Small restaurants, diners and food stands need a countertop gas griddle: a flat heated surface for burgers, eggs and pancakes, two of them often cooking at different temperatures. It runs twelve hours a day in heat, steam and grease, and is wiped down with detergent every night. Many counters have no power socket near, so it must work without electricity. The building's natural gas varies in pressure. Some sites burn propane, so a fitter must be able to convert it, and to reach the gas controls, from the front without lifting the cooking surface. It must pass ANSI Z83.11/CSA 1.8.

The maker is a mid-sized catering-equipment firm with machining, sheet, tube, press, welding and finishing shops. Foundries, moulders, enamellers, platers and catalogue suppliers are within reach.

| Need | Target or limit |
|---|---|
| Volume | 2,000 a year |
| Place on the counter | 700 mm wide, air gaps included; 820 mm deep, gas connection behind excluded |
| Mass | at most 90 kg |
| Cooking surface | at least 0.28 m², at most 340 mm above the counter |
| Temperature | two halves, each set from 120 to 200 °C, held within 15 °C |
| Cold food takes 250 kJ before the heat responds | mean drop at most 15 °C |
| Heat into food in a rush | 6 kW |
| Gas draw | at most 20 kW |
| Spatter guard, sides and rear | at least 55 mm above the surface |
| Grease held | at least 3.5 litres, emptied daily |
| Levelling | 8 mm up and down at each corner |
| Load on the surface | 400 N |
| Leaning on the front edge | 300 N |
| Gas hose pulled down | 150 N |
| Dragged, at one foot | 160 N sideways |
| Grease container slammed | 100 N |
| Gas hose | 3/4-14 NPT male |
| Fitter's pressure test point | 1/8-27 NPT |

## Design

**1. A plate that stores heat and can grow**

A 15 °C drop for 250 kJ needs 16.7 kJ/K, or 34 kg of steel. I take a mild steel plate of 606 × 533 × 19 mm. It weighs 48.2 kg and stores 23.6 kJ/K, so it drops 10.6 °C. A 12 mm plate would drop 16.8 °C and fail. A 25 mm plate would add 15 kg and bring the griddle to about 96 kg. At 16 mm the plate would pass with 12.6 °C, but food seldom lies evenly, so I keep the reserve.

The plate lies on the top flanges of a 1.2 mm sheet body. Bolting it down rigidly loses, because it grows 606 × 12×10⁻⁶ × 212 = 1.5 mm on heating to 232 °C. Instead the welded top drops over the body with 1.5 mm of room each side, and two screws in slots place it at the rear.

Weight alone would let the front come up when someone lifts the griddle by the ledge. So two hooks of 2 mm sheet, 40 mm wide, hang from the ledge and reach under the front panel's sill, 1.5 mm clear of it, which leaves the top free to grow. The body's 25 kg would put 125 N on each: 125 N × 12 mm = 1.5 N m, or 156 MPa in the sill over the hook's width; stainless 430 yields at 205 MPa or more. The hooks stand behind 80 mm of the 536 mm vent.

Leaning on the front edge does not lift the top: 300 N × 193 mm = 58 N m, against 473 N × 247 mm = 117 N m from the plate alone.

The splashes and trough are 2 mm stainless 304, welded to the plate so that grease finds no gap. The side splashes slope down at the front for the cook's arms.

**2. One mixer, two lines of flame**

I assume 40% of the gas heat reaches the food. Then 6 kW needs 15 kW, and I choose 17.6 kW, 8.8 kW for each half.

Two straight tubes per half would need two mixers and a branch behind each control. One U-shaped tube needs one mixer. Its legs are 125 mm apart, and the four legs lie symmetrically under the plate.

- The tube is 32 × 1.5 mm stainless 430, with its top 60 mm below the plate.
- It has 160 ports of 2.5 mm: 8,800 W / 785 mm² = 11.2 W/mm².
- The gas orifice is 2.6 mm. At 1.0 kPa it passes 0.85 × 5.31 mm² × 51.6 m/s = 0.233 l/s, which is 8.8 kW at 37.8 kJ/l.

A sleeve over the mixer's air windows sets the flame. The front ends are held by the hood and one screw; the rear ends lie free on a rest and can grow.

**3. Reading the plate and not the flame**

With no socket, each half gets a liquid-filled thermostat, 93 to 232 °C and rated 10 kW. Its bulb belongs at mid-depth of the plate. A hole drilled from the front edge would be 326 mm deep, some 54 bulb diameters. Instead a thin spring V presses the bulb against the plate's underside. Ceramic felt and a 2 mm outer V keep the burner's heat off. The V's mouth lies ahead of the heat shield, so the bulb slides in from the front.

**4. Gas kept in the cool spaces**

A regulator at the rear evens out the supply. Heavy 26.9 × 4 mm pipe runs forward through the vented side bay and bends behind the front panel. The firebox wall steps in below the burner's axis to leave the pipe 7 mm clear.

A thermostat screwed into the pipe could not be turned out: its outlet sits 52 mm above its inlet, and the hood on it reaches into the mixer. I clamp it by a saddle, two M4 screws and a strap, so it comes straight forward with its hood. The hood is changed for propane, and the regulator converts to 2.5 kPa.

The pipe passes the rear panel through a slot 29 mm high. A pulled hose lowers it about 1 mm, then the panel carries it: 150 N × 133 mm = 20 N m, or 14 MPa in the pipe.

**5. Flames that wait without electricity**

Each half has a standing pilot with its own valve, fed whatever the dial says. A T head points one jet at each leg of the U, about 13 mm from the nearest port. Slots in the front panel admit a match and a screwdriver.

**6. Grease out of the fire**

A drawer in the control space, under the gas pipe, would be 34 mm high and 155 mm deep. For 3.5 litres it would have to be 664 mm wide, in a 603 mm body. So the drawer hangs under the body between the legs. Inside it is 162.6 × 500 × 56.7 mm, or 4.6 litres to the brim. A chute leads down from the trough. The burner's air holes lie at the sides, and the firebox floor is closed above the drawer.

**7. Legs that level**

The body stands 102 mm up, which leaves the drawer 27.5 mm above the counter. Each foot screws on an M10 stud, 10 mm either way, with at least 12 mm of thread engaged. Dragging at full extension gives 160 N × 112 mm = 17.9 N m. Over the leg's 23.5 mm rim that is a pull of 760 N in the stud, or 13 MPa.

**Making**

- Plate: cut, ground on both faces, oiled; a plain rectangle.
- Body, splashes, trough and drawer: laser cut and folded, which needs no press tools at 2,000 a year. Bends have an inside radius of one thickness, with reliefs at corners.
- Burner tubes: bent, then drilled, so the ports stay round.
- Manifold: bent and drilled, with nipple, cap and bosses welded on. The bosses give the small ports full threads and are tapped after welding.
- Mixers, plugs, feet and hoods: turned from stock bar or tube.
- Leg shells: drawn cups, 8,000 a year. Knobs: moulded glass-filled nylon, with even walls and draft.

**Bought**

Thermostats with bulbs and gaskets, regulator, pilot valves and heads, compression fittings, felt, knob clips, test plug, studs, nuts, M4 screws, and 52 identical tapping screws.

**Assembly**

1. Join the leg channels and sides; add floor and burner rest.
2. Fit heat shield and firebox sides, then burners and pilots.
3. Build and leak-test the gas train on the bench; slide it in from the front.
4. Fit rear panel, flue, drawer rails, stop and legs.
5. Weld up the top, bolt on the bulb clamps, lower it on and fix it at the rear.
6. Push the bulbs home; fit regulator, front panel, knobs and drawer. Set pressure, pilots and air.

**Check against the brief**

- Place: 612 mm over the side screw heads and 743 mm deep to the flue, which leaves 44 mm of air at each side and 77 mm behind; whether these gaps are enough is to be tested.
- Mass: met. I allowed 75 kg; the pieces add up to about 80 kg.
- Surface: met. 0.32 m², 297 mm high, 307 mm with the feet out.
- Setting range: met, 93 to 232 °C. Holding within 15 °C: to be tested.
- Cold food: met, 10.6 °C mean.
- Heat into food: to be tested; about 7 kW at the assumed 40%.
- Gas draw: met, about 18.1 kW with both pilots at 0.25 kW.
- Guard: met, 62 mm at its lowest, beside the plate's front corners.
- Grease: met, 4.6 litres to the brim.
- Levelling: met, 10 mm each way.
- 400 N on the surface: the plate is safe, at 400 × 570 / 4 over 32,070 mm³ = 1.8 MPa, where S235 of this thickness yields at 225 MPa cold and still well over 100 MPa at 232 °C; the sheet sides under it are to be tested.
- Leaning: the top stays down; the ledge's own stiffness is to be tested.
- Hose: the pipe is safe at 14 MPa, and so is the nipple's thread: 150 N × 74 mm over 835 mm³ = 13 MPa, or 40 MPa if the notch trebles it, against 235 MPa; the panel's slot edge is to be tested.
- Dragging: the pull in the stud is small; its bending below the leg plug and the floor sheet round it are to be tested.
- Slammed drawer: the stop is safe at 104 MPa, about half its yield strength; the drawer's own back is to be tested.
- Hose thread: met, at the regulator.
- Test point: met. Its boss is tapped 1/8-27 NPT; a parallel thread would take the taper plug with sealant, but miss the brief to the letter.
- Access from the front: met for thermostats, pilots and hoods; missed for the regulator, which is converted at the rear, and for the air shutters, whose screws face down. The regulator must move behind the front panel, between the right thermostat and the pipe's bend, which costs a coupling at the rear for the hose; the test point, pilot valve and bracket there must make way, and the match slot must rise above it. The shutters need locks that a fitter can turn from the front; how he reaches them past the thermostats, which stand straight before the mixers, must be worked out. The propane hood isn't drawn yet; by the formula for natural gas its orifice is about 1.65 mm, which is to be tested.
- Daily use and washing: not shown. The outer sheet is stainless, but the plate must be oiled after each wash, and alkaline detergent attacks the anodised dial rings, which must become stainless. Twelve-hour days in heat, steam and grease are to be tested.
- Approval: missed so far. There is no flame-failure valve, so a pilot that blows out leaks gas until someone notices. This is the design's weakest point. Each half needs a thermostat with a thermoelectric flame-failure valve built in, and its pilot fed through that valve; this works without a socket and shuts off burner and pilot when the pilot goes out. Whether such a thermostat fits between pipe and mixer, with room to press its knob, must still be worked out; only then can the griddle be tested for approval.

Two more trade-offs: the griddle must be lifted by its body, since the top is held down mainly by weight, and the burners come out only with the top off. Someone will lift it by the ledge all the same, so the hooks hold the top down at the front; this is to be tried by a lift.

The model that follows doesn't have the regulator at the front, the shutters' new locks, the flame-failure thermostats, the propane hoods or the stainless dial rings; all five must be worked out and made before its release.

design.py (build123d, millimetres) builds the pieces and their assembly, and ends with product, the parts list, where each made piece names the folder of its shop programs. Its other words: bodies: what moves as one, the first standing still; joins: how the copies of a body hold; joints: a tree, each at 0 in the pose drawn; after: joints that move first; holds_by: the pair that keeps a setting, or hand, or load; stops: copies that meet at the end of a range; cables: drawn only; order: each copy with the way it comes from, and how far; show: about six seconds of the product at work; comes_out: pulls right out; carries: the load of its use; yearly: how many are made in a year; spec: the ratings, loads, sizes and flows of such a product. Part 1 of 2:

FILE: design.py
"""Countertop gas griddle, 24 inch, with two thermostats."""
from math import cos, radians, sin, sqrt, tan

from build123d import *


# Sheet; bends have an inside radius of one thickness, but for the bulb clamp's; edges are drawn without their deburring
T, HEAVY, THIN = 1.2, 2, 0.8
RELIEF = 3  # a flange ends this far short of its neighbour's outer face
CLEAR, CORE = 5.5, 3.8  # holes for ISO 7053 ST4.8 tapping screws

# Top
WIDTH = 610
TOP_HALF = WIDTH / 2 - HEAVY  # half the width of the plate
TOP_PLAY = 1.5  # the welded top drops over the body with this much room
HALF = TOP_HALF - TOP_PLAY
BODY_TOP, TROUGH_Y = 278, 55
PLATE_T, PLATE_D = 19, 533  # 3/4 x 21 inches
TROUGH_W, TROUGH_Z, TROUGH_RIM = 84, BODY_TOP + 1, 304  # the bulbs slide in under it
PLATE_Y = TROUGH_Y + TROUGH_W
BACK = PLATE_Y + PLATE_D
SPLASH_TOP, SLOPE_Y = BODY_TOP + 102, 175
SKIRT_Y, SKIRT_Z = (25, 47), 258  # the splashes lap over the body
LIP, LIP_ANGLE = 11, 20
LEDGE_TOP, BEVEL_Y, NOSE_Y, NOSE_TOP, NOSE_Z = 312, -15, -35, 301, 280
HOOK_X, HOOK_W, HOOK_Y = 235, 40, (4, 18, 42)  # tip, web and end of the hooks under the ledge
CHUTE_W = 100
CHUTE_D, CHUTE_WALL, CHUTE_Y, CHUTE_Z = 30, 1.5, 112, 100

# Front panel
PANEL_Z, PANEL_FLANGE = 100, 12
VENT_W, VENT_Z = 536, 259
KNOB_X, KNOB_Z, INDEX_Z = (-192, 67), 184, 237
PANEL_SCREW_X, PANEL_SCREW_Z = 287.5, (124, 258)
SIGHT_L, SIGHT_H, SIGHT_DX, SIGHT_Z = 53, 20, 70, 181.5
BADGE_L, BADGE_H, BADGE_X, BADGE_Z, BADGE_RIM, BADGE_STEP = 78, 44, 210, 129, 2, 1
BADGE_FIELD = [size - 2 * (BADGE_RIM + BADGE_STEP) for size in (BADGE_L, BADGE_H)]

# Legs
LEG_H, LEG_D, LEG_X = 102, 41, 278
LEG_Y = (55, 615)
SHELL_Z, SHELL_R, SHELL_WALL = 21, 4, 1
PLUG_RIM, PLUG_L, PLUG_D = 2, 12, LEG_D - 2 * SHELL_WALL + 0.08  # before it is knurled
RIM_D = 2 * (HALF - LEG_X)  # the plug's rim reaches under the side's wall, and takes its load
SHELL_H = LEG_H - PLUG_RIM - SHELL_Z
FOOT_D, PAD_T = 31, 3
FOOT_GUIDE = FOOT_D + 0.4
FOOT_L, FOOT_THREAD, FOOT_HOLE = 50, 32, 38
STUD_D, STUD_PITCH, STUD_L, STUD_TOP, JAM_H = 10, 1.5, 85, 116, 5  # M10

# Body
FLOOR = LEG_H + T  # top of the sides' bottom flanges
FRONT_FLANGE = 37
REAR_FLANGE, BOTTOM_FLANGE, FLANGE = 16.5, 50, 18
CHANNEL_W, CHANNEL_H, CHANNEL_X, CHANNEL_DY = 76, 16, 292, 27
SHIELD_Y, FIRE_X, FIRE_Z, FIRE_TOP = 156, 260, 198, BODY_TOP - 2
BAY_X, BAY_Z = 228, 124  # below FIRE_Z the firebox's sides step in, and leave the gas pipe in the vented side bay
FIRE_D = BACK - SHIELD_Y - 2 * T
FIRE_HOLE_X, FIRE_HOLE_Z = FIRE_X + 10, (218, 262)
BOTTOM_BACK, REST_Y = 575, 500
FLUE_D, FLUE_Z, FLUE_WAY_Z, FLUE_WAY_PITCH = 35, 203, 245, 130
SLOTS_Z, SLOTS_PITCH, SLOTS = 140, 16, 25
AIR_X, AIR_PITCH = (-200, -160, 160, 200), 48  # the floor is closed over the grease drawer

# Grease drawer
DRAWER_X, DRAWER_Y, DRAWER_Z, DRAWER_W = -24, 20, 27.5, 165
DRAWER_L = 500
PULL_W, PULL_Z = 193, 72
RAIL_W, RAIL_Y, RAIL_Z = 199, 15, 83
RAIL_L, RAIL_HOLE = sum(LEG_Y) - 2 * RAIL_Y, RAIL_W / 2 + 9
DRAWER_TOP = RAIL_Z + 2 * T
STOP_Y = DRAWER_Y + DRAWER_L + 2 * T
RAIL_EDGE, CAP_Z, CAP_L = DRAWER_W / 2 + 1.5, DRAWER_TOP + T, RAIL_L - 30
FLARE_AT, FLARE_L, FLARE_ANGLE, LEAD_IN = 4, 9, 30, 5

# Threads as (major diameter, pitch); pipe threads to ASME B1.20.1, wedged tight with sealant
NPT_34, NPT_TAPER = (26.67, 1.814), 1 / 16  # 3/4-14 NPT
NPT_34_TIP, NPT_34_HEIGHT, NPT_34_L = 26.03, 1.451, 20  # major diameter at the tip (pitch diameter 24.58), height and length of thread
NPT_18 = (10.1, 0.941)  # 1/8-27 NPT at its gauge plane, pitch diameter 9.49; the ports are tapped to that size at their mouths, on the same taper
ENGAGED = {NPT_34: 14, NPT_18: 6}  # tight by hand at 8.6 and 4.1, then three and two turns by wrench
HOOD_THREAD, NUT_THREAD = (9.525, 0.941), (9.525, 1.058)  # 3/8-27 UNS, 3/8-24 UNF

# Manifold of heavy 3/4 inch pipe
PIPE_D, PIPE_WALL, PIPE_BEND, PIPE_HOLE = 26.9, 4, 54, (40, 29)
PIPE_X, PIPE_Y, PIPE_Z, PIPE_END, PIPE_CAP_D = 250, 55, 150, 700, 23
INLET_L, INLET_CHAMFER = 45, 1.8
REGULATOR_Y = PIPE_END + INLET_L - ENGAGED[NPT_34]
TEST_X, BRACKET_X, BRACKET_H, BRACKET_HOLE = 110, (-230, 188), 58, (-13, 21)  # the left bracket's screws end in the side bay, clear of the firebox's step
BOSS_D, BOSS_PLAY = 16, 0.25
BOSS_APEX, NIPPLE_END = 3, 10  # from the pipe's axis to the point of a boss's seat, and to what screws into the boss
BOSS_TOP = NIPPLE_END + ENGAGED[NPT_18]

# Thermostat: its saddle is clamped to the manifold's front by two screws and a strap, so that it comes straight out
THERMOSTAT_Y, SADDLE, SADDLE_FACE, STRAP_T = PIPE_Y - 20, (32, 46, 5), 21, 5
SADDLE_SCREWS, SADDLE_SCREW_D, SADDLE_SCREW_L = [(10, 17), (-10, -17)], 4, 40
SPIGOT_D, SADDLE_HOLE, GASKET_D, GASKET_T, GASKET_SEAT = 8, 8.5, 15, 1.5, 1.2  # the gasket is squeezed by 20%

# Burner: 8.8 kW on natural gas at 1.0 kPa; y as in the griddle, x and z from the inlet's axis
BURNER_D, BURNER_WALL, BURNER_Z, BOW_Y = 32, 1.5, 202, 565
SPAN = -KNOB_X[0] - KNOB_X[1]  # the four legs lie symmetric under the plate
ZONE_X = [x + SPAN / 2 for x in KNOB_X]
PORT_D, PORT_PITCH, PORT_Y, ROWS_END, BOW_PORTS = 2.5, 10, 210, 510, 20
ROWS = (20, -40)  # degrees from upright toward the middle of the U; the inner flames pass beside the bulb's shield
CARRY_OVER = (60, 40, 0, -20)  # ports that lead the pilot's flame to both rows of each leg
VENTURI_Y, VENTURI_L, VENTURI_IN, MIXER_D = 84, 90, 8, 30
THROAT_D, THROAT_L, MOUTH_D, AIR_D, AIR_AT = 18, 45, 26, 16, 17
SHUTTER_AT, SHUTTER_L, SHUTTER_R, SHUTTER_ARC = 19, 32, MIXER_D / 2 + 0.05, 350
LOCK_D, LOCK_PITCH, LOCK_AT, LOCK_SLOT = 4, 0.7, 37, 4.5  # M4
LOCK_LEAN = 20  # the shutter's screw faces down through the open floor, and leans past the drawer's rails
SHUTTER_RANGE = (-10, 5)  # from shut to open
SLOT_L, SLOT_AT = SHUTTER_RANGE[1] - SHUTTER_RANGE[0] - (LOCK_SLOT - LOCK_D), LOCK_AT - SHUTTER_AT - sum(SHUTTER_RANGE) / 2
HOOD_Y, HOOD_AF, HOOD_HEX, HOOD_L, ORIFICE = 64, 19, 18, 26, 2.6
HOOD_TAP, HOOD_CORE, HOOD_WAY, NOSE_D, NOSE_CHAMFER = 11, 13.5, (5, 21), THROAT_D - 0.6, 2
TUBE_Y, DEAD_Y = VENTURI_Y + VENTURI_L - VENTURI_IN, SHIELD_Y + 2 * T
VENTURI_SPIGOT = BURNER_D - 2 * BURNER_WALL - 0.5
END_HOLE = (100, 33)  # the burner's screw, clear of the chute; undone, it lets the burner slide back off the hood

# Pilot; the valve's z points to the cook, from its inlet's axis
PILOT_DX, PILOT_Z, VALVE_AF, VALVE_FRONT, NECK_D = 83, 177, 11, 19, 9
VALVE_SQUARE, VALVE_THREAD, VALVE_BACK, SEAT_Z, SOCKET_Z, SOCKET_D = -7, -9, -16, -4, -10, 4.9
CONE_D, CONE_L, SLEEVE_D, SLEEVE_OUT, NUT_DEPTH = 6.4, 2.5, (5.2, 6.7), 0.5, 7.5  # 3/16 inch compression fitting
NEEDLE_HEAD, NEEDLE_L, NEEDLE_SLOT = 7.5, 29, (1, 1.2)
NEEDLE_PITCH, NEEDLE_RANGE = 0.75, (-120, 1080)  # from its seat to the lip that keeps it in; drawn for a flame of 0.25 kW
NEEDLE_Z = SEAT_Z - 3 - NEEDLE_PITCH * NEEDLE_RANGE[0] / 360
PILOT_D, PILOT_WALL, PILOT_BEND, JOG_Y, PILOT_END = 4.76, 0.7, 12, (88, 126), 149  # 3/16 inch tube
HEAD_D, HEAD_SPAN, HEAD_Z = 8, 74, 205  # a T with a jet at each leg of the burner
WINDOW, PILOT_SCREW = (HEAD_SPAN + 6, 34, 5), (11, 232)

# Thermostat bulb: it slides in from the front, along a spring V under the plate
BULB_D, BULB_L, BULB_Y = 6, 120, PLATE_Y + PLATE_D / 2
V_W, V_STUD_X, V_STUD_Y = 84, 33, (220, 440)
CLAMP_T, CLAMP_BEND, CLAMP_SET, CLAMP_Y = 0.3, 1.2, 0.3, (SHIELD_Y - 10, BULB_Y + BULB_L / 2)
CLAMP_V = BULB_D / 2 * (1 + sqrt(2)) - CLAMP_SET
SHIELD_V, SHIELD_TAB, SHIELD_V_Y = 22, 12, (SHIELD_Y + 20, CLAMP_Y[1] + 20)

# Knob
DIAL_D, SKIRT_H, HUB_D, HUB_H, GRIP_W, KNOB_H, KNOB_GAP = 80, 8, 51, 14, 19, 30, 2
KNOB_WALL, BOSS_Z, STEM_D, STEM_FLAT = 2, 16, 6.35, 4.75  # 1/4 inch D stem
ROOF_Z, CLIP_T, BORE_DRAFT = KNOB_H - KNOB_WALL, 0.5, 0.6
PIP_D, PIP_R = 4.5, 35
FIRST_TICK, TICK_STEP, TICK_COUNT, TICK_R = 55, 7, 26, 39
TICKS = [(FIRST_TICK + i * TICK_STEP, *((3, 0.5) if i % 5 else (5, 1))) for i in range(TICK_COUNT)]  # angle, length, width
TURN = TICKS[-1][0]

UP, DOWN, FRONT, REAR, LEFT, RIGHT = (0, 0, 1), (0, 0, -1), (0, -1, 0), (0, 1, 0), (-1, 0, 0), (1, 0, 0)
ON, UNDER = (Align.CENTER, Align.CENTER, Align.MIN), (Align.CENTER, Align.CENTER, Align.MAX)
POINT = tan(radians(31))  # height of a 118 degree drill point for each mm of radius


def pair(a, about=0):
    return about - a, about + a


def seats(way, xs, ys, zs):
    """A grid of places whose z points the given way."""
    return [Plane((x, y, z), z_dir=way).location for x in xs for y in ys for z in zs]


BOTTOM_SCREW_X, BOTTOM_SCREW_Y, REST_SCREW_X, STOP_SCREW_X = 270, (220, 510), 200, 45
SIDE_SCREW_Z, EDGE = (130, 245), 9
SCREWS = {  # where the heads bear
    "channels": seats(DOWN, pair(CHANNEL_X), [y for leg in LEG_Y for y in pair(CHANNEL_DY, leg)], [LEG_H]),
    "bottom": seats(DOWN, pair(BOTTOM_SCREW_X), BOTTOM_SCREW_Y, [LEG_H]),
    "rest": seats(DOWN, pair(REST_SCREW_X), [REST_Y - EDGE], [FLOOR]),
    "firebox": seats(FRONT, pair(FIRE_HOLE_X), [SHIELD_Y], FIRE_HOLE_Z),
    "shield left": seats(LEFT, [-HALF], [SHIELD_Y - EDGE], SIDE_SCREW_Z),
    "shield right": seats(RIGHT, [HALF], [SHIELD_Y - EDGE], SIDE_SCREW_Z),
    "burners": seats(FRONT, [x + END_HOLE[0] for x in KNOB_X], [SHIELD_Y], [BURNER_Z + END_HOLE[1]]),
    "pilots": seats(FRONT, [x for zone in ZONE_X for x in pair(PILOT_SCREW[0], zone)], [SHIELD_Y - T], [PILOT_SCREW[1]]),
    "manifold": seats(FRONT, [x + BRACKET_HOLE[0] for x in BRACKET_X], [SHIELD_Y - HEAVY], pair(BRACKET_HOLE[1], PIPE_Z)),
    "rear": seats(REAR, pair(HALF - EDGE), [BACK], SIDE_SCREW_Z),
    "flue": seats(REAR, pair(FIRE_HOLE_X), [BACK + T], FIRE_HOLE_Z),
    "rails": seats(DOWN, pair(RAIL_HOLE, DRAWER_X), LEG_Y, [LEG_H]),
    "stop": seats(DOWN, pair(STOP_SCREW_X, DRAWER_X), [STOP_Y + EDGE], [LEG_H]),
    "top": seats(REAR, pair(HALF - EDGE), [BACK + HEAVY], [SKIRT_Z + EDGE]),
    "front": seats(FRONT, pair(PANEL_SCREW_X), [0], PANEL_SCREW_Z),
}


def pierce(places, d):
    """Round holes through the sheet at the given places."""
    with Locations(*places):
        Cylinder(d / 2, 10, mode=Mode.SUBTRACT)


def rounded(points, radii):
    """A path through the points, with a radius at each corner."""
    points = [Vector(p) for p in points]
    with BuildLine() as path:
        start = points[0]
        for before, corner, after, radius in zip(points, points[1:], points[2:], radii):
            a, b = (corner - before).normalized(), (after - corner).normalized()
            setback = radius * tan(radians(a.get_angle(b)) / 2)
            Line(start, corner - a * setback)
            start = corner + b * setback
            TangentArc(corner - a * setback, start, tangent=a)
        Line(start, points[-1])
    return path.wire()


def folded(along, points, start, end, t=T, radius=None):
    """Folded sheet that runs along an axis. The points follow one face; the metal lies to their left."""
    plane = {"X": Plane.YZ.offset(start), "Y": Plane.XZ.offset(-end), "Z": Plane.XY.offset(start)}[along]
    legs = [Vector(b) - Vector(a) for a, b in zip(points, points[1:])]
    with BuildPart() as sheet:
        with BuildSketch(plane):
            with BuildLine():
                add(rounded(points, [(radius or t) + t * (a.cross(b).Z > 0) for a, b in zip(legs, legs[1:])]))
                offset(amount=t, side=Side.LEFT)
            make_face()
        extrude(amount=end - start, dir=plane.z_dir)
    return sheet.part


def turned(*profile):
    """A solid of revolution about z, from (radius, z) points."""
    with BuildPart() as solid:
        with BuildSketch(Plane.XZ):
            Polygon(*profile)
        revolve(axis=Axis.Z)
    return solid.part


def hexagon(across, start, end):
    with BuildPart() as prism:
        with BuildSketch(Plane.XY.offset(start)):
            RegularPolygon(across / 2, 6, major_radius=False)
        extrude(amount=end - start)
    return prism.part


def bent_tube(d, wall, radius, points):
    with BuildPart() as tube:
        with BuildSketch(Plane(points[0], z_dir=Vector(points[1]) - Vector(points[0]))):
            Circle(d / 2)
            Circle(d / 2 - wall, mode=Mode.SUBTRACT)
        sweep(path=rounded(points, [radius] * len(points)))
    return tube.part


# ---- Top

def make_plate():
    with BuildPart() as plate:
        Box(2 * TOP_HALF, PLATE_D, PLATE_T, align=ON)
    return plate.part


def make_side_splash():
    with BuildPart() as splash:
        with BuildSketch(Plane.YZ) as outline:
            Polygon((NOSE_Y, NOSE_Z), (SKIRT_Y[0], NOSE_Z), (SKIRT_Y[1], SKIRT_Z), (BACK, SKIRT_Z), (BACK, SPLASH_TOP), (SLOPE_Y, SPLASH_TOP),
                    (TROUGH_Y, LEDGE_TOP), (BEVEL_Y, LEDGE_TOP), (NOSE_Y, NOSE_TOP))
            fillet(outline.vertices().filter_by_position(Axis.X, NOSE_Y, SLOPE_Y), 2 * T)
        extrude(amount=HEAVY)
    return splash.part


def make_rear_splash():
    y, knee = BACK + HEAVY, SPLASH_TOP + 1
    tip = (y - LIP * sin(radians(LIP_ANGLE)), knee + LIP * cos(radians(LIP_ANGLE)))
    with BuildPart() as splash:
        add(folded("X", [(y, SKIRT_Z), (y, knee), tip], *pair(WIDTH / 2), HEAVY))
        fillet(splash.edges().filter_by(lambda edge: abs(edge.length - HEAVY) < 0.01).group_by(Axis.Z)[-1], HEAVY)  # the lip's corners
        with BuildSketch(Plane.XZ.offset(-y)):  # leaves a slotted lug at each side of the flue
            with Locations((0, SKIRT_Z)):
                RectangleRounded(2 * (FIRE_X + FLANGE + RELIEF), 2 * (BODY_TOP - SKIRT_Z), HEAVY)
            with Locations(*[(seat.position.X, seat.position.Z) for seat in SCREWS["top"]]):
                SlotCenterToCenter(2 * TOP_PLAY, CLEAR)
        extrude(amount=HEAVY, mode=Mode.SUBTRACT)
    return splash.part


def make_trough():  # the plate's front face is its rear wall
    with BuildPart() as trough:
        add(folded("X", [(TROUGH_Y - HEAVY, TROUGH_RIM), (TROUGH_Y - HEAVY, TROUGH_Z), (PLATE_Y, TROUGH_Z)], *pair(TOP_HALF), HEAVY))
        with BuildSketch(Plane.XY.offset(TROUGH_Z)):
            with Locations((DRAWER_X, CHUTE_Y)):
                RectangleRounded(CHUTE_W - 8, CHUTE_D - 8, 3)  # the drain
        extrude(amount=HEAVY, mode=Mode.SUBTRACT)
    return trough.part


def make_ledge():
    rear = TROUGH_Y + T
    return folded("X", [(rear, TROUGH_RIM - 12), (rear, LEDGE_TOP), (BEVEL_Y, LEDGE_TOP), (NOSE_Y, NOSE_TOP), (NOSE_Y, NOSE_Z), (NOSE_Y + 10, NOSE_Z)], *pair(TOP_HALF))


def make_top_hook():  # its foot lies under the front panel's sill and keeps the top down when the griddle is lifted by the ledge
    (tip, web, end), low, high = HOOK_Y, VENT_Z - T - TOP_PLAY - HEAVY, LEDGE_TOP - T - HEAVY
    return folded("X", [(tip, low), (web, low), (web, high), (end, high)], *pair(HOOK_W / 2), HEAVY)


def make_chute():
    with BuildPart() as chute:
        with BuildSketch():
            RectangleRounded(CHUTE_W, CHUTE_D, 2 * CHUTE_WALL)
            offset(amount=-CHUTE_WALL, mode=Mode.SUBTRACT)
        extrude(amount=TROUGH_Z - CHUTE_Z)
    return chute.part


def vee(depth, start, end, t, radius=None):
    """A 90 degree V with two flanges, on the four studs under the plate."""
    with BuildPart() as v:
        add(folded("Y", [(V_W / 2, 0), (depth, 0), (0, -depth), (-depth, 0), (-V_W / 2, 0)], start, end, t, radius))
        pierce(seats(UP, pair(V_STUD_X), V_STUD_Y, [0]), 9)
    return v.part


def make_bulb_clamp():  # too shallow by its set, so that it springs the bulb against the plate; it covers the capillary too
    return vee(CLAMP_V, *CLAMP_Y, CLAMP_T, CLAMP_BEND)


def make_bulb_shield():  # a tab at the far end of one flank keeps the felt in
    start, end = SHIELD_V_Y
    with BuildPart() as shield:
        add(vee(SHIELD_V, start, end, HEAVY))
        with Locations(Pos(0, end, -SHIELD_V) * Rot(0, -45, 0)):
            add(folded("X", [(RELIEF, SHIELD_TAB), (RELIEF, 0), (-RELIEF, 0)], 2 * RELIEF, 2 * RELIEF + SHIELD_TAB, HEAVY))
    return shield.part


# ---- Body

def make_front_panel():
    with BuildPart() as panel:
        add(folded("X", [(0, BODY_TOP), (0, PANEL_Z), (PANEL_FLANGE, PANEL_Z)], *pair(HALF)))
        with BuildSketch(Plane.XZ):
            with Locations((0, VENT_Z - RELIEF)):
                Rectangle(VENT_W, BODY_TOP, align=(Align.CENTER, Align.MIN))
            with Locations(*[(x + SIGHT_DX, SIGHT_Z) for x in KNOB_X]):
                SlotOverall(SIGHT_L, SIGHT_H)
        extrude(amount=-T, mode=Mode.SUBTRACT)
        add(folded("X", [(PANEL_FLANGE, VENT_Z), (0, VENT_Z), (0, INDEX_Z)], *pair(HALF - FRONT_FLANGE - 1)))  # the vent's sill has a bend relief at each end
        pierce(seats(FRONT, KNOB_X, [0], [KNOB_Z]), 20)
        pierce(seats(FRONT, KNOB_X, [0], [INDEX_Z]), 4)
        pierce(SCREWS["front"], CLEAR)
    return panel.part


def make_badge():
    with BuildPart() as badge:
        with BuildSketch(Plane.XY.offset(BADGE_STEP)):
            Rectangle(BADGE_L, BADGE_H)
        extrude(amount=THIN)
        for z, mode in ((0, Mode.ADD), (THIN, Mode.SUBTRACT)):  # the sunk field
            with BuildSketch(Plane.XY.offset(z)):
                RectangleRounded(*BADGE_FIELD, 1)
            extrude(amount=BADGE_STEP, taper=-45, mode=mode)
    return badge.part

def make_right_side():
    rear = BACK - T
    with BuildPart() as side:
        add(folded("Z", [(HALF - FRONT_FLANGE, T), (HALF, T), (HALF, rear), (HALF - REAR_FLANGE, rear)], LEG_H + RELIEF, BODY_TOP - RELIEF))
        add(folded("Y", [(HALF - BOTTOM_FLANGE, LEG_H), (HALF, LEG_H), (HALF, KNOB_Z)], T + RELIEF, rear - RELIEF))
        add(folded("Y", [(HALF, KNOB_Z), (HALF, BODY_TOP), (HALF - REAR_FLANGE, BODY_TOP)], SHIELD_Y + 2 * T, rear - RELIEF))  # carries the plate
        with BuildSketch(Plane.YZ.offset(HALF)):
            with Locations((SHIELD_Y + FIRE_D / 2, SLOTS_Z)), GridLocations(SLOTS_PITCH, 0, SLOTS, 1):
                SlotOverall(32, 6, rotation=90)  # vents
        extrude(amount=-T, mode=Mode.SUBTRACT)
        pierce(seats(DOWN, [LEG_X], LEG_Y, [LEG_H]), STUD_D + 1)
        pierce(SCREWS["channels"] + SCREWS["bottom"] + SCREWS["shield right"], CLEAR)
        pierce(SCREWS["front"] + SCREWS["rear"] + SCREWS["top"], CORE)
    return side.part


def make_left_side():
    return mirror(make_right_side(), Plane.YZ)


def make_leg_channel():
    w = CHANNEL_W / 2
    with BuildPart() as channel:
        add(folded("X", [(-w, CHANNEL_H), (-w, 0), (w, 0), (w, CHANNEL_H)], *pair(HALF - RELIEF), HEAVY))
        pierce(seats(UP, pair(LEG_X), [0], [0]), 12.6)  # DIN 929 M10 weld nut
        pierce(seats(UP, pair(CHANNEL_X), pair(CHANNEL_DY), [0]) + seats(UP, pair(RAIL_HOLE, DRAWER_X), [0], [0]), CORE)
    return channel.part

def make_bottom_panel():
    front = SHIELD_Y + T
    with BuildPart() as panel:
        add(folded("X", [(front, FLOOR + FLANGE), (front, FLOOR), (BOTTOM_BACK, FLOOR), (BOTTOM_BACK, FLOOR + FLANGE)], *pair(HALF - 20)))
        pierce(seats(UP, AIR_X, range(PORT_Y, REST_Y - 40, AIR_PITCH), [FLOOR]), 30)  # secondary air
        pierce(SCREWS["bottom"] + SCREWS["stop"], CORE)
        pierce(SCREWS["rest"], CLEAR)
    return panel.part


def make_heat_shield():
    x, back = HALF - T, SHIELD_Y + T
    with BuildPart() as shield:
        add(folded("Z", [(x, back - 19), (x, back), (-x, back), (-x, back - 19)], FLOOR + RELIEF, FIRE_TOP - RELIEF))
        add(folded("X", [(back - 15, FLOOR), (back, FLOOR), (back, KNOB_Z)], *pair(x - RELIEF)))
        add(folded("X", [(SHIELD_Y + 15, FIRE_TOP), (SHIELD_Y, FIRE_TOP), (SHIELD_Y, KNOB_Z)], *pair(FIRE_X - 1)))
        with BuildSketch(Plane.XZ.offset(-SHIELD_Y)):
            with Locations(*[(x, HEAD_Z) for x in ZONE_X]):
                RectangleRounded(*WINDOW)  # the pilot goes in here, and is lit and watched through it
            with Locations(*[(x, FIRE_TOP) for x in ZONE_X]):
                RectangleRounded(24, 18, 3)  # for the bulb clamp
            with Locations((PIPE_X, PIPE_Z)):
                SlotOverall(*PIPE_HOLE)
        extrude(amount=-FLANGE, mode=Mode.SUBTRACT)
        pierce(seats(FRONT, KNOB_X, [SHIELD_Y], [BURNER_Z]), BURNER_D + 8)
        pierce(SCREWS["firebox"], CLEAR)
        pierce(SCREWS["burners"], CLEAR + 1.5)  # lets each burner line up with its hood
        pierce(SCREWS["shield left"] + SCREWS["shield right"] + SCREWS["manifold"] + SCREWS["pilots"], CORE)
    return shield.part


def make_firebox_side():
    y, step = FIRE_D / 2, FIRE_X - BAY_X
    with BuildPart() as wall:
        add(folded("Z", [(FLANGE, y), (0, y), (0, -y), (FLANGE, -y)], FIRE_Z + 10, FIRE_TOP))
        add(folded("Y", [(0, FIRE_TOP), (0, FIRE_Z), (-step, FIRE_Z - step), (-step, BAY_Z)], *pair(y - 2 * T)))
        pierce(seats(REAR, [FIRE_HOLE_X - FIRE_X], pair(y), FIRE_HOLE_Z), CORE)
    return wall.part


def make_burner_rest():
    low, high = FLOOR + T, BURNER_Z - BURNER_D / 2 - T
    with BuildPart() as rest:
        add(folded("X", [(REST_Y - FLANGE, low), (REST_Y + T, low), (REST_Y + T, high), (REST_Y + FLANGE, high)], *pair(REST_SCREW_X + 20)))
        with BuildSketch(Plane.XZ.offset(-REST_Y - 2 * T)):
            with Locations((0, (low + high) / 2)), GridLocations(105, 0, 4, 1):
                SlotOverall(85, 44)  # air for the bows
        extrude(amount=2 * T, mode=Mode.SUBTRACT)
        pierce(SCREWS["rest"], CORE)
    return rest.part


def make_rear_panel():
    with BuildPart() as panel:
        add(folded("X", [(BACK - PANEL_FLANGE, PANEL_Z), (BACK, PANEL_Z), (BACK, BODY_TOP - 0.5)], *pair(HALF)))
        with BuildSketch(Plane.XZ.offset(-BACK)):
            with Locations((0, FLUE_WAY_Z)), GridLocations(FLUE_WAY_PITCH, 0, 4, 1):
                RectangleRounded(FLUE_WAY_PITCH - 10, 40, 5)  # the way to the flue
            with Locations((PIPE_X, PIPE_Z)):
                SlotOverall(*PIPE_HOLE)
        extrude(amount=T, mode=Mode.SUBTRACT)
        pierce(SCREWS["rear"] + SCREWS["flue"] + SCREWS["top"], CLEAR)
    return panel.part


def make_flue():
    x, tab, wall = FIRE_X + T, FIRE_X + FLANGE, BACK + FLUE_D
    with BuildPart() as flue:
        add(folded("Z", [(-tab, BACK), (T - x, BACK), (T - x, wall), (x - T, wall), (x - T, BACK), (tab, BACK)], FLUE_Z + RELIEF, SPLASH_TOP))
        add(folded("X", [(BACK + 0.5, FLUE_Z), (wall + T, FLUE_Z), (wall + T, BODY_TOP)], *pair(x - RELIEF)))
        with Locations((0, BACK, BODY_TOP - RELIEF)):
            Box(WIDTH, 2 * (HEAVY + TOP_PLAY), SPLASH_TOP, align=ON, mode=Mode.SUBTRACT)  # room for the rear splash
        pierce(SCREWS["flue"], CLEAR)
    return flue.part


# ---- Grease drawer

def flares(length, z, way):
    """A tongue at each end of a rail's or cap's flange, bent up (1) or down (-1) to lead the drawer in."""
    knee = length / 2 + FLARE_AT
    tip = (knee + FLARE_L * cos(radians(FLARE_ANGLE)), z + way * FLARE_L * sin(radians(FLARE_ANGLE)))
    with BuildPart() as tongues:
        add(folded("X", [(0, z), (knee, z), tip], RAIL_EDGE, RAIL_W / 2 - RELIEF - T))
        corner = tongues.edges().filter_by(lambda edge: abs(edge.length - T) < 0.01).group_by(Axis.Y)[-1].sort_by(Axis.X)[0]
        chamfer(corner, LEAD_IN / 2)
        mirror(about=Plane.XZ)
    return tongues.part


def make_rail():
    x = RAIL_W / 2
    with BuildPart() as rail:
        add(folded("Y", [(RAIL_EDGE, RAIL_Z), (x, RAIL_Z), (x, LEG_H), (x + FLANGE, LEG_H)], *pair(RAIL_L / 2)))
        add(flares(RAIL_L, RAIL_Z, -1))
        pierce(seats(UP, [RAIL_HOLE], pair((LEG_Y[1] - LEG_Y[0]) / 2), [LEG_H]), CLEAR)
    return rail.part


def make_rail_cap():  # lies just over the pan's flange all along, so that the drawn drawer stays level
    x = RAIL_W / 2 - T
    with BuildPart() as cap:
        add(folded("Y", [(RAIL_EDGE, CAP_Z), (x, CAP_Z), (x, LEG_H - T)], *pair(CAP_L / 2)))
        add(flares(CAP_L, CAP_Z, 1))
    return cap.part


def make_drawer_stop():
    with BuildPart() as stop:
        add(folded("X", [(STOP_Y + 20, FLOOR), (STOP_Y, FLOOR), (STOP_Y, PULL_Z)], *pair(STOP_SCREW_X + 15, DRAWER_X)))
        pierce(SCREWS["stop"], CLEAR)
    return stop.part


def make_drawer_pan():
    w, z = DRAWER_W / 2, RAIL_Z + T
    with BuildPart() as pan:
        add(folded("Y", [(-PULL_W / 2, z), (-w, z), (-w, DRAWER_Z), (w, DRAWER_Z), (w, z), (PULL_W / 2, z)], 0, DRAWER_L))
        chamfer(pan.edges().filter_by(Axis.Z).group_by(Axis.Y)[-1].group_by(Axis.Z)[-1], LEAD_IN)  # the flanges' rear corners
    return pan.part


def make_drawer_front():
    pull = [(-DRAWER_Y - T, DRAWER_TOP), (-DRAWER_Y - T, PULL_Z)]
    with BuildPart() as front:
        add(folded("X", [(0, DRAWER_Z), (0, DRAWER_TOP), *pull], *pair(DRAWER_W / 2)))
        add(folded("X", [(-RELIEF, DRAWER_TOP), *pull], *pair(PULL_W / 2)))
        fillet(front.edges().filter_by(Axis.Y).group_by(Axis.Z)[0], 2 * T)
    return front.part


def make_drawer_back():
    with BuildPart() as back:
        with BuildSketch(Plane.XZ) as outline:
            with Locations((0, DRAWER_Z)):
                Rectangle(DRAWER_W, DRAWER_TOP - DRAWER_Z, align=(Align.CENTER, Align.MIN))
            fillet(outline.vertices().group_by(Axis.Y)[0], 2 * T)
        extrude(amount=-T)
    return back.part


# ---- Legs

def make_leg_shell():
    with BuildPart() as shell:
        Cylinder(LEG_D / 2, SHELL_H, align=ON)
        fillet(shell.edges().sort_by(Axis.Z)[0], SHELL_R)
        offset(amount=-SHELL_WALL, openings=shell.faces().sort_by(Axis.Z)[-1])
        Cylinder(FOOT_GUIDE / 2, 2 * SHELL_WALL, mode=Mode.SUBTRACT)
    return shell.part


def make_leg_plug():
    r = PLUG_D / 2
    return turned((STUD_D / 2, 0), (r - 0.5, 0), (r, 1.5), (r, PLUG_L - PLUG_RIM), (RIM_D / 2, PLUG_L - PLUG_RIM), (RIM_D / 2, PLUG_L), (STUD_D / 2, PLUG_L))


def make_foot():
    r, core = FOOT_D / 2, (STUD_D - STUD_PITCH) / 2
    thread, floor = FOOT_L - FOOT_THREAD, FOOT_L - FOOT_HOLE
    return turned((0, 0), (r, 0), (r, FOOT_L - 1), (r - 1, FOOT_L), (STUD_D / 2, FOOT_L), (STUD_D / 2, thread), (core, thread), (core, floor), (0, floor - core * POINT))


def make_pad():
    with BuildPart() as pad:
        Cylinder(FOOT_D / 2, PAD_T, align=ON)
    return pad.part


# ---- Gas train

MANIFOLD_PATH = [(-PIPE_X, 0, 0), (PIPE_X, 0, 0), (PIPE_X, PIPE_END - PIPE_Y, 0)]
MANIFOLD_PORTS = seats(UP, [x + PILOT_DX for x in KNOB_X], [0], [0]) + seats(FRONT, [TEST_X], [0], [0])
SADDLES = seats(FRONT, KNOB_X, [0], [0])
BOSS_PROFILE = [(NPT_18[0] / 2, BOSS_APEX + NPT_18[0] / 2 * POINT), (BOSS_D / 2, BOSS_APEX + BOSS_D / 2 * POINT), (BOSS_D / 2, BOSS_TOP), (NPT_18[0] / 2, BOSS_TOP)]
INLET_PROFILE = [(NPT_34[0] / 2 - INLET_CHAMFER, 0), (NPT_34[0] / 2, INLET_CHAMFER), (NPT_34[0] / 2, INLET_L)]


def make_manifold():
    r = (BOSS_D + BOSS_PLAY) / 2
    with BuildPart() as pipe:
        add(bent_tube(PIPE_D, PIPE_WALL, PIPE_BEND, MANIFOLD_PATH))
        with Locations(*MANIFOLD_PORTS):  # the bosses' seats
            add(turned((0, BOSS_APEX), (r, BOSS_APEX + r * POINT), (r, PIPE_D), (0, PIPE_D)), mode=Mode.SUBTRACT)
        with Locations(*SADDLES):
            Cylinder(SADDLE_HOLE / 2, PIPE_D, align=ON, mode=Mode.SUBTRACT)
    return pipe.part


def make_inlet_nipple():  # 3/4-14 NPT; a full-profile insert cuts root and crest on the 1:16 taper
    bore = PIPE_D / 2 - PIPE_WALL
    return turned((bore, 0), *INLET_PROFILE, (bore, INLET_L))


def make_pipe_cap():
    with BuildPart() as cap:
        Cylinder(PIPE_CAP_D / 2, HEAVY, align=ON)
    return cap.part


def make_small_boss():  # gives a port its full thread, and is tapped after welding
    return turned(*BOSS_PROFILE)


def make_manifold_bracket():
    reach = SHIELD_Y - PIPE_Y
    with BuildPart() as bracket:
        add(folded("Z", [(0, -20), (0, reach), (-22, reach)], *pair(BRACKET_H / 2), HEAVY))
        pierce(seats(RIGHT, [0], [0], [0]), PIPE_D + 0.4)
        pierce(seats(REAR, [BRACKET_HOLE[0]], [reach], pair(BRACKET_HOLE[1])), CLEAR)
    return bracket.part


def make_saddle_strap():
    with BuildPart() as strap:
        with BuildSketch():
            RectangleRounded(*SADDLE)
            with Locations(*SADDLE_SCREWS):
                Circle(SADDLE_SCREW_D / 2, mode=Mode.SUBTRACT)
        extrude(amount=STRAP_T)
    return strap.part


def make_orifice_hood():
    d, pitch = HOOD_THREAD
    core, nose, (way, depth) = round(d - pitch, 1) / 2, NOSE_D / 2, HOOD_WAY
    with BuildPart() as hood:
        add(hexagon(HOOD_AF, 0, HOOD_HEX))
        add(turned((0, HOOD_HEX), (nose, HOOD_HEX), (nose, HOOD_L - NOSE_CHAMFER), (nose - NOSE_CHAMFER, HOOD_L), (0, HOOD_L)))
        add(turned((0, 0), (d / 2, 0), (d / 2, HOOD_TAP), (core, HOOD_TAP), (core, HOOD_CORE), (0, HOOD_CORE + core * POINT)), mode=Mode.SUBTRACT)
        add(turned((0, 0), (way / 2, 0), (way / 2, depth), (0, depth + way / 2 * POINT)), mode=Mode.SUBTRACT)
        Cylinder(ORIFICE / 2, HOOD_L, align=ON, mode=Mode.SUBTRACT)
    return hood.part


def make_venturi():  # a length of thick tube whose bore is the throat
    r, throat, spigot, shoulder = MIXER_D / 2, THROAT_D / 2, VENTURI_SPIGOT / 2, VENTURI_L - VENTURI_IN
    with BuildPart() as venturi:
        add(turned((throat, 0), (r, 0), (r, shoulder), (spigot, shoulder), (spigot, VENTURI_L), (MOUTH_D / 2, VENTURI_L), (throat, THROAT_L)))
        with Locations(*seats(RIGHT, [0], [0], [AIR_AT])):
            Cylinder(AIR_D / 2, BURNER_D, mode=Mode.SUBTRACT)  # primary air
        with Locations(*seats(FRONT, [0], [0], [LOCK_AT])):
            Cylinder(LOCK_D / 2, BURNER_D, align=ON, mode=Mode.SUBTRACT)  # for the shutter's screw
    return venturi.part


def make_air_shutter():  # slides over the air holes; its open seam lets it spring to size
    with BuildPart() as shutter:
        with BuildSketch(Plane.XZ.rotated((0, 0, 270 - SHUTTER_ARC / 2))):
            with Locations((SHUTTER_R, 0)):
                Rectangle(THIN, SHUTTER_L, align=Align.MIN)
        revolve(axis=Axis.Z, revolution_arc=SHUTTER_ARC)
        with BuildSketch(Plane.XZ):
            with Locations((0, SLOT_AT)):
                SlotCenterToCenter(SLOT_L, LOCK_SLOT, rotation=90)
        extrude(amount=BURNER_D, mode=Mode.SUBTRACT)
    return shutter.part


def leg_ports():
    """The flame ports of one leg as (y, angle): two rows that are linked at the pilot, then one on top toward the bow."""
    rows = [(y, angle) for y in range(PORT_Y, ROWS_END, PORT_PITCH) for angle in ROWS]
    return [(PORT_Y, angle) for angle in CARRY_OVER] + rows + [(y, 0) for y in range(ROWS_END, BOW_Y, PORT_PITCH)]


def burner_ports():
    """All ports of the U: places on the tube's skin, z pointing out."""
    ports = [Pos(x, y, 0) * Rot(0, inward * angle, 0) for x, inward in ((0, 1), (SPAN, -1)) for y, angle in leg_ports()]
    ports += [Pos(SPAN / 2, BOW_Y, 0) * Rot(0, 0, 180 * (i + 0.5) / BOW_PORTS) * Pos(SPAN / 2, 0, 0) for i in range(BOW_PORTS)]
    return [port * Pos(0, 0, BURNER_D / 2) for port in ports]


def make_burner_tube():
    with BuildPart() as tube:
        with BuildLine() as path:
            Line((0, TUBE_Y), (0, BOW_Y))
            TangentArc((0, BOW_Y), (SPAN, BOW_Y), tangent=(0, 1))
            Line((SPAN, BOW_Y), (SPAN, DEAD_Y))
        with BuildSketch(Plane((0, TUBE_Y, 0), x_dir=DOWN, z_dir=REAR)):
            Circle(BURNER_D / 2)
            Circle(BURNER_D / 2 - BURNER_WALL, mode=Mode.SUBTRACT)
        sweep(path=path.wire())
        pierce(burner_ports(), PORT_D)
    return tube.part


def make_burner_end():  # shuts the tube; its ear takes the burner's screw
    (x, z), side = END_HOLE, BURNER_D / 2 + 4
    with BuildPart() as end:
        with BuildSketch(Plane.XZ.offset(-DEAD_Y)) as outline:
            Polygon((SPAN - side, -side), (SPAN + side, -side), (SPAN + side, z + EDGE), (x - EDGE, z + EDGE), (x - EDGE, z - EDGE), (SPAN - side, z - EDGE))
            fillet(outline.vertices(), 3)
            with Locations(END_HOLE):
                Circle(CORE / 2, mode=Mode.SUBTRACT)
        extrude(amount=T)
    return end.part


PILOT_PATH = [(PILOT_DX, PIPE_Y - SOCKET_Z, PILOT_Z), (PILOT_DX, JOG_Y[0], PILOT_Z), (SPAN / 2, JOG_Y[1], HEAD_Z), (SPAN / 2, PILOT_END, HEAD_Z)]


def make_pilot_tube():
    return bent_tube(PILOT_D, PILOT_WALL, PILOT_BEND, PILOT_PATH)


def make_pilot_bracket():  # hangs the pilot head in the heat shield's window
    x, z = PILOT_SCREW[0], PILOT_SCREW[1] - HEAD_Z
    with BuildPart() as bracket:
        with BuildSketch():
            with Locations((0, z)):
                SlotCenterToCenter(2 * x, 2 * HEAD_D)
            SlotCenterPoint((0, z / 2), (0, 0), 2 * HEAD_D)
            Circle(HEAD_D / 2 + 0.1, mode=Mode.SUBTRACT)
        extrude(amount=T)
        pierce(seats(UP, pair(x), [z], [0]), CLEAR)
    return bracket.part


# ---- Knob

def knob_form(inset=0):
    """Skirt, hub and grip as a solid, the given distance under the knob's skin."""
    with BuildPart() as form:
        for d, height in ((DIAL_D, SKIRT_H), (HUB_D, HUB_H)):
            with BuildSketch():
                Circle(d / 2 - inset)
            extrude(amount=height - inset, taper=1.5)
        with BuildSketch():
            Circle(HUB_D / 2 - inset)
        extrude(amount=KNOB_H - inset, taper=1.5)
        with BuildSketch(Plane.XZ) as scoop:
            foot, lean = GRIP_W / 2 - inset, KNOB_H * tan(radians(2))
            Polygon((foot, HUB_H - inset), (HUB_D, HUB_H - inset), (HUB_D, HUB_H + KNOB_H), (foot - lean, HUB_H + KNOB_H))
            fillet(scoop.vertices().group_by(Axis.Y)[0].sort_by(Axis.X)[0], 3 + inset)
            mirror(about=Plane.YZ)
        extrude(amount=HUB_D, both=True, mode=Mode.SUBTRACT)
        fillet(form.edges().group_by(Axis.Z)[-1], 1)
        fillet(form.edges().filter_by_position(Axis.Z, SKIRT_H - inset - 0.1, SKIRT_H - inset + 0.1), 0.8 if inset else 0.2)
    return form.part


def d_prism(start, end, grow=0, taper=0):
    """A length of the stem's D section."""
    with BuildPart() as prism:
        with BuildSketch(Plane.XY.offset(start)):
            Circle(STEM_D / 2 + grow)
            with Locations((0, STEM_FLAT - STEM_D / 2 + grow)):
                Rectangle(2 * STEM_D, STEM_D, align=(Align.CENTER, Align.MIN), mode=Mode.SUBTRACT)
        extrude(amount=end - start, taper=taper)
    return prism.part

def make_knob():
    with BuildPart() as knob:
        add(knob_form())
        add(knob_form(KNOB_WALL), mode=Mode.SUBTRACT)
        roof = Plane((0, 0, ROOF_Z), x_dir=RIGHT, z_dir=DOWN)
        with BuildSketch(roof):
            Circle(STEM_D / 2 + CLIP_T + 1.5)  # boss
        extrude(amount=ROOF_Z - BOSS_Z, taper=BORE_DRAFT)
        with BuildSketch(roof):
            Rectangle(1.4, HUB_D - 2 * KNOB_WALL)  # rib
        extrude(amount=ROOF_Z - BOSS_Z, taper=BORE_DRAFT)
        add(d_prism(BOSS_Z, ROOF_Z, CLIP_T, BORE_DRAFT), mode=Mode.SUBTRACT)
        with Locations((0, PIP_R, SKIRT_H)):
            Cylinder(PIP_D / 2, THIN, align=ON)  # keys the dial ring at OFF
        with Locations((0, HUB_D / 2 - 6, KNOB_H)):
            Box(5, 14, 0.4, align=UNDER, mode=Mode.SUBTRACT)  # pointer
    return knob.part


def make_dial_ring():
    with BuildPart() as ring:
        with BuildSketch():
            Circle(DIAL_D / 2 - 0.5)
            Circle(HUB_D / 2 + 0.2, mode=Mode.SUBTRACT)
            with Locations((0, PIP_R)):
                Circle(PIP_D / 2 + 0.2, mode=Mode.SUBTRACT)
        extrude(amount=THIN)
        with BuildSketch(Plane.XY.offset(THIN)):
            for angle, length, width in TICKS:
                with Locations(Rot(0, 0, -angle) * Pos(0, TICK_R - length / 2)):
                    Rectangle(width, length)
        extrude(amount=-0.3, mode=Mode.SUBTRACT)
    return ring.part


# ---- Bought parts

INLET, OUTLET = PIPE_Z - KNOB_Z, BURNER_Z - KNOB_Z  # the thermostat's z points to the cook, from the middle of its body
SPUD = (THERMOSTAT_Y - HOOD_Y, THERMOSTAT_Y - HOOD_Y - 9.5)
STEM_TIP = THERMOSTAT_Y + KNOB_GAP + ROOF_Z
SOCKET_34, REGULATOR_L = ENGAGED[NPT_34] + 3, 80
VALVE_INLET = PIPE_Z + NIPPLE_END - PILOT_Z

def saddle_ring(d):
    """A ring round the thermostat's spigot, curved to the manifold, which runs along x."""
    r = PIPE_D / 2 + GASKET_SEAT
    with BuildPart() as ring:
        with BuildSketch(Plane.YZ):
            Circle(r)
            Circle(r - GASKET_T, mode=Mode.SUBTRACT)
        extrude(amount=d, both=True)
        with BuildSketch():
            Circle(d / 2)
            Circle(SPIGOT_D / 2, mode=Mode.SUBTRACT)
        extrude(amount=PIPE_D, mode=Mode.INTERSECT)
    return ring.part


def make_thermostat():
    pipe = Plane((0, INLET, THERMOSTAT_Y - PIPE_Y))
    with BuildPart() as body:
        with BuildSketch():
            with Locations((0, 10.5)):
                RectangleRounded(46, 45, 8)
        extrude(amount=25, both=True)
        with Locations((0, OUTLET, 0)):
            add(turned((0, -25), (7, -25), (7, SPUD[0]), (HOOD_THREAD[0] / 2, SPUD[0]), (HOOD_THREAD[0] / 2, SPUD[1]), (0, SPUD[1])))
        with BuildSketch(pipe.offset(SADDLE_FACE)):  # the saddle
            RectangleRounded(*SADDLE)
            with Locations(*SADDLE_SCREWS):
                Circle((SADDLE_SCREW_D + 0.5) / 2, mode=Mode.SUBTRACT)
        extrude(amount=-13)
        with BuildSketch():
            with Locations((0, INLET / 2)):
                SlotCenterToCenter(-INLET, 11, rotation=90)
        extrude(amount=6)
        with Locations(pipe):
            Cylinder(PIPE_D / 2, 2 * SADDLE[0], rotation=(0, 90, 0), mode=Mode.SUBTRACT)
            add(turned((0, 10), (SPIGOT_D / 2, 10), (SPIGOT_D / 2, SADDLE_FACE), (0, SADDLE_FACE)))
            add(saddle_ring(GASKET_D + 2.5), mode=Mode.SUBTRACT)
            Cylinder(3, SADDLE_FACE + 2, align=ON, mode=Mode.SUBTRACT)
        with Locations(*seats(FRONT, [0], [0], [0])):
            Cylinder(2.9, -INLET, align=ON, mode=Mode.SUBTRACT)
        Cylinder(8.05, 24, mode=Mode.SUBTRACT)  # the valve's seat
        Cylinder(STEM_D / 2 + 0.05, 25, align=ON, mode=Mode.SUBTRACT)
        Cylinder(4, 21, align=UNDER, mode=Mode.SUBTRACT)
        with Locations((0, OUTLET / 2, -18)):
            Box(6, OUTLET + 6, 6, mode=Mode.SUBTRACT)
        with Locations((0, OUTLET, SPUD[1])):
            Cylinder(3, -18 - SPUD[1], align=ON, mode=Mode.SUBTRACT)
    return body.part


def make_saddle_gasket():
    return saddle_ring(GASKET_D)


def make_saddle_screw():
    with BuildPart() as screw:
        add(turned((0, -SADDLE_SCREW_L), (SADDLE_SCREW_D / 2, -SADDLE_SCREW_L), (SADDLE_SCREW_D / 2, 0), (3.5, 0), (3.5, 4), (0, 4)))
        add(hexagon(3, 1.8, 4), mode=Mode.SUBTRACT)
    return screw.part


def make_thermostat_stem():
    with BuildPart() as stem:
        Cylinder(8, 23.9)
        Cylinder(STEM_D / 2, STEM_TIP - 22, align=ON)
        add(d_prism(STEM_TIP - 22, STEM_TIP))
        with Locations((0, 0, 4)):
            Cylinder(4, 16, align=UNDER, mode=Mode.SUBTRACT)
        with BuildSketch(Plane.XZ.rotated((0, 0, 15))):
            Rectangle(9, 8, align=(Align.MIN, Align.CENTER))
        revolve(axis=Axis.Z, revolution_arc=210, mode=Mode.SUBTRACT)
    return stem.part


def make_knob_clip():
    with BuildPart() as clip:
        add(d_prism(BOSS_Z, ROOF_Z, CLIP_T + 0.05, BORE_DRAFT))
        for z in (BOSS_Z + 3, BOSS_Z + 7):  # barbs
            add(d_prism(z, z + 1, CLIP_T + 0.2, 15))
        add(d_prism(BOSS_Z, ROOF_Z), mode=Mode.SUBTRACT)
    return clip.part


def make_bulb():
    with BuildPart() as bulb:
        Cylinder(BULB_D / 2, BULB_L)
        fillet(bulb.edges().filter_by(GeomType.CIRCLE), 2)
    return bulb.part


def make_bulb_insulation():  # as squeezed between the two Vs, from 13 to 11 mm; it plugs the clamp's far end and stops the bulb there
    with BuildPart() as felt:
        for depth, end, mode in ((SHIELD_V + 1, SHIELD_V_Y[1] + RELIEF, Mode.ADD), (CLAMP_V, CLAMP_Y[1], Mode.SUBTRACT)):
            with BuildSketch(Plane.XZ.offset(-end)) as section:
                Polygon((-depth, 0), (0, -depth), (depth, 0))
                fillet(section.vertices().sort_by(Axis.Y)[0], HEAVY)
            extrude(amount=end - SHIELD_V_Y[0], mode=mode)
    return felt.part


def make_regulator():
    with BuildPart() as regulator:
        add(hexagon(36, 0, REGULATOR_L))
        with Locations(*seats(FRONT, [0], [0], [REGULATOR_L / 2])):
            add(turned((0, 0), (20, 0), (29, 20), (29, 26), (12, 32), (12, 56), (0, 56)))
        Cylinder(PIPE_D / 2 - PIPE_WALL, REGULATOR_L, align=ON, mode=Mode.SUBTRACT)
        with Locations((0, 0, 0), (0, 0, REGULATOR_L)):
            Cylinder(NPT_34[0] / 2, 2 * SOCKET_34, mode=Mode.SUBTRACT)
    return regulator.part


def make_pilot_valve():
    r, socket = NUT_THREAD[0] / 2, SOCKET_D / 2
    with BuildPart() as valve:
        with Locations((0, 0, VALVE_SQUARE)):
            Box(VALVE_AF, VALVE_AF, VALVE_FRONT - VALVE_SQUARE, align=ON)
        add(turned((0, VALVE_BACK), (r, VALVE_BACK), (r, VALVE_THREAD), (4, VALVE_THREAD), (4, VALVE_SQUARE), (0, VALVE_SQUARE)))
        with Locations(*seats(FRONT, [0], [0], [0])):
            Cylinder(NECK_D / 2, -VALVE_INLET, align=ON)
        with Locations(*seats(REAR, [0], [VALVE_INLET], [0])):
            Cylinder(NPT_18[0] / 2, ENGAGED[NPT_18] + 2, align=ON)
            Cylinder(2, -VALVE_INLET, align=ON, mode=Mode.SUBTRACT)
        add(turned((0, VALVE_BACK), (CONE_D / 2, VALVE_BACK), (socket, VALVE_BACK + CONE_L), (socket, SOCKET_Z), (1, SOCKET_Z), (1, SEAT_Z), (3, SEAT_Z),
                   (3, 12), (3.8, 12), (3.8, VALVE_FRONT - 1), (3.05, VALVE_FRONT - 1), (3.05, VALVE_FRONT), (0, VALVE_FRONT)), mode=Mode.SUBTRACT)
    return valve.part


def make_pilot_needle():  # its collar lies behind the valve's lip
    r, collar = NEEDLE_HEAD / 2, VALVE_FRONT - 1 - NEEDLE_Z - NEEDLE_PITCH * NEEDLE_RANGE[1] / 360
    with BuildPart() as needle:
        add(turned((0, 0), (0.5, 0), (1.5, 6), (1.5, 11), (3, 11), (3, collar - 3), (r, collar - 3), (r, collar), (3, collar),
                   (3, NEEDLE_L - 2.5), (r, NEEDLE_L - 2.5), (r, NEEDLE_L), (0, NEEDLE_L)))
        with Locations((0, 0, NEEDLE_L)):
            Box(NEEDLE_HEAD, *NEEDLE_SLOT, align=UNDER, mode=Mode.SUBTRACT)
    return needle.part


def make_test_plug():
    with BuildPart() as plug:
        Cylinder(NPT_18[0] / 2, 9.5, align=ON)
        add(hexagon(11.1, 9.5, 14.5))
    return plug.part


def make_tube_nut():
    with BuildPart() as nut:
        add(hexagon(11.1, 0, 10.5))
        add(turned((0, 0), (NUT_THREAD[0] / 2, 0), (NUT_THREAD[0] / 2, NUT_DEPTH), (CONE_D / 2, NUT_DEPTH), (SOCKET_D / 2, NUT_DEPTH + CONE_L),
                   (SOCKET_D / 2, 10.5), (0, 10.5)), mode=Mode.SUBTRACT)
    return nut.part


def make_tube_sleeve():  # the nut wedges it between two cones
    bore, end, middle = PILOT_D / 2, SLEEVE_D[0] / 2, SLEEVE_D[1] / 2
    return turned((bore, -CONE_L), (end, -CONE_L), (middle, 0), (end, CONE_L), (bore, CONE_L))


def make_pilot_head():  # z points to the cook, from its arms
    r, tube, socket = HEAD_D / 2, PILOT_D / 2, PORT_Y - PILOT_END
    with BuildPart() as head:
        add(turned((0, -r), (r, -r), (r, socket + 9), (0, socket + 9)))
        Cylinder(r - 1, HEAD_SPAN, rotation=(0, 90, 0))
        add(turned((0, -2), (2, -2), (2, socket), (tube, socket), (tube, socket + 9), (0, socket + 9)), mode=Mode.SUBTRACT)
        Cylinder(1.5, HEAD_SPAN - 2, rotation=(0, 90, 0), mode=Mode.SUBTRACT)
        Cylinder(1, HEAD_SPAN, rotation=(0, 90, 0), mode=Mode.SUBTRACT)  # the two jets
    return head.part


def make_screw():
    with BuildPart() as screw:
        add(hexagon(8, 0, 4.3))
        add(turned((0, 0), (4.7, 0), (4.7, 3.6), (3.6, 4.3), (0, 4.3)), mode=Mode.INTERSECT)
        add(turned((0, -9.5), (0.5, -9.5), (2.4, -6.5), (2.4, 0), (5.25, 0), (5.25, 0.8), (0, 1.6)))
    return screw.part


def make_shutter_screw():
    with BuildPart() as screw:
        add(hexagon(7, 0, 2.8))
        Cylinder(LOCK_D / 2, 5, align=UNDER)
    return screw.part


def make_leg_stud():
    return turned((0, 0), (STUD_D / 2, 0), (STUD_D / 2, -STUD_L), (0, -STUD_L))


def make_jam_nut():  # locks the stud in the plug
    with BuildPart() as nut:
        add(hexagon(16, 0, JAM_H))
        Cylinder(STUD_D / 2, JAM_H, align=ON, mode=Mode.SUBTRACT)
    return nut.part


def make_weld_nut():
    with BuildPart() as nut:
        add(hexagon(17, 0, 8))
        Cylinder(6.25, 1.2, align=UNDER)
        Cylinder(STUD_D / 2, 20, mode=Mode.SUBTRACT)
    return nut.part


def make_weld_stud():
    with BuildPart() as stud:
        Cylinder(3.75, 1, align=ON)
        Cylinder(3, 12, align=ON)
        chamfer(stud.edges().group_by(Axis.Z)[-1], 0.6)
    return stud.part


def make_flange_nut():
    with BuildPart() as nut:
        add(hexagon(10, 0, 6))
        add(turned((0, 0), (7.1, 0), (7.1, 1.1), (5, 2), (0, 2)))
        Cylinder(3, 6, align=ON, mode=Mode.SUBTRACT)
    return nut.part


if __name__ == "__main__":
    to_cook, to_rear, half_turn = Rot(90, 0, 0), Rot(-90, 0, 0), Rot(0, 0, 180)
    legs = [Pos(x, y, 0) for y in LEG_Y for x in pair(LEG_X)]
    burners = [Pos(x, 0, BURNER_Z) for x in KNOB_X]
    venturis = [burner * Pos(0, VENTURI_Y, 0) * Rot(0, 180 - LOCK_LEAN, 0) * to_rear for burner in burners]
    manifold = Pos(0, PIPE_Y, PIPE_Z)
    saddles = [Pos(x, PIPE_Y, PIPE_Z) * to_cook for x in KNOB_X]
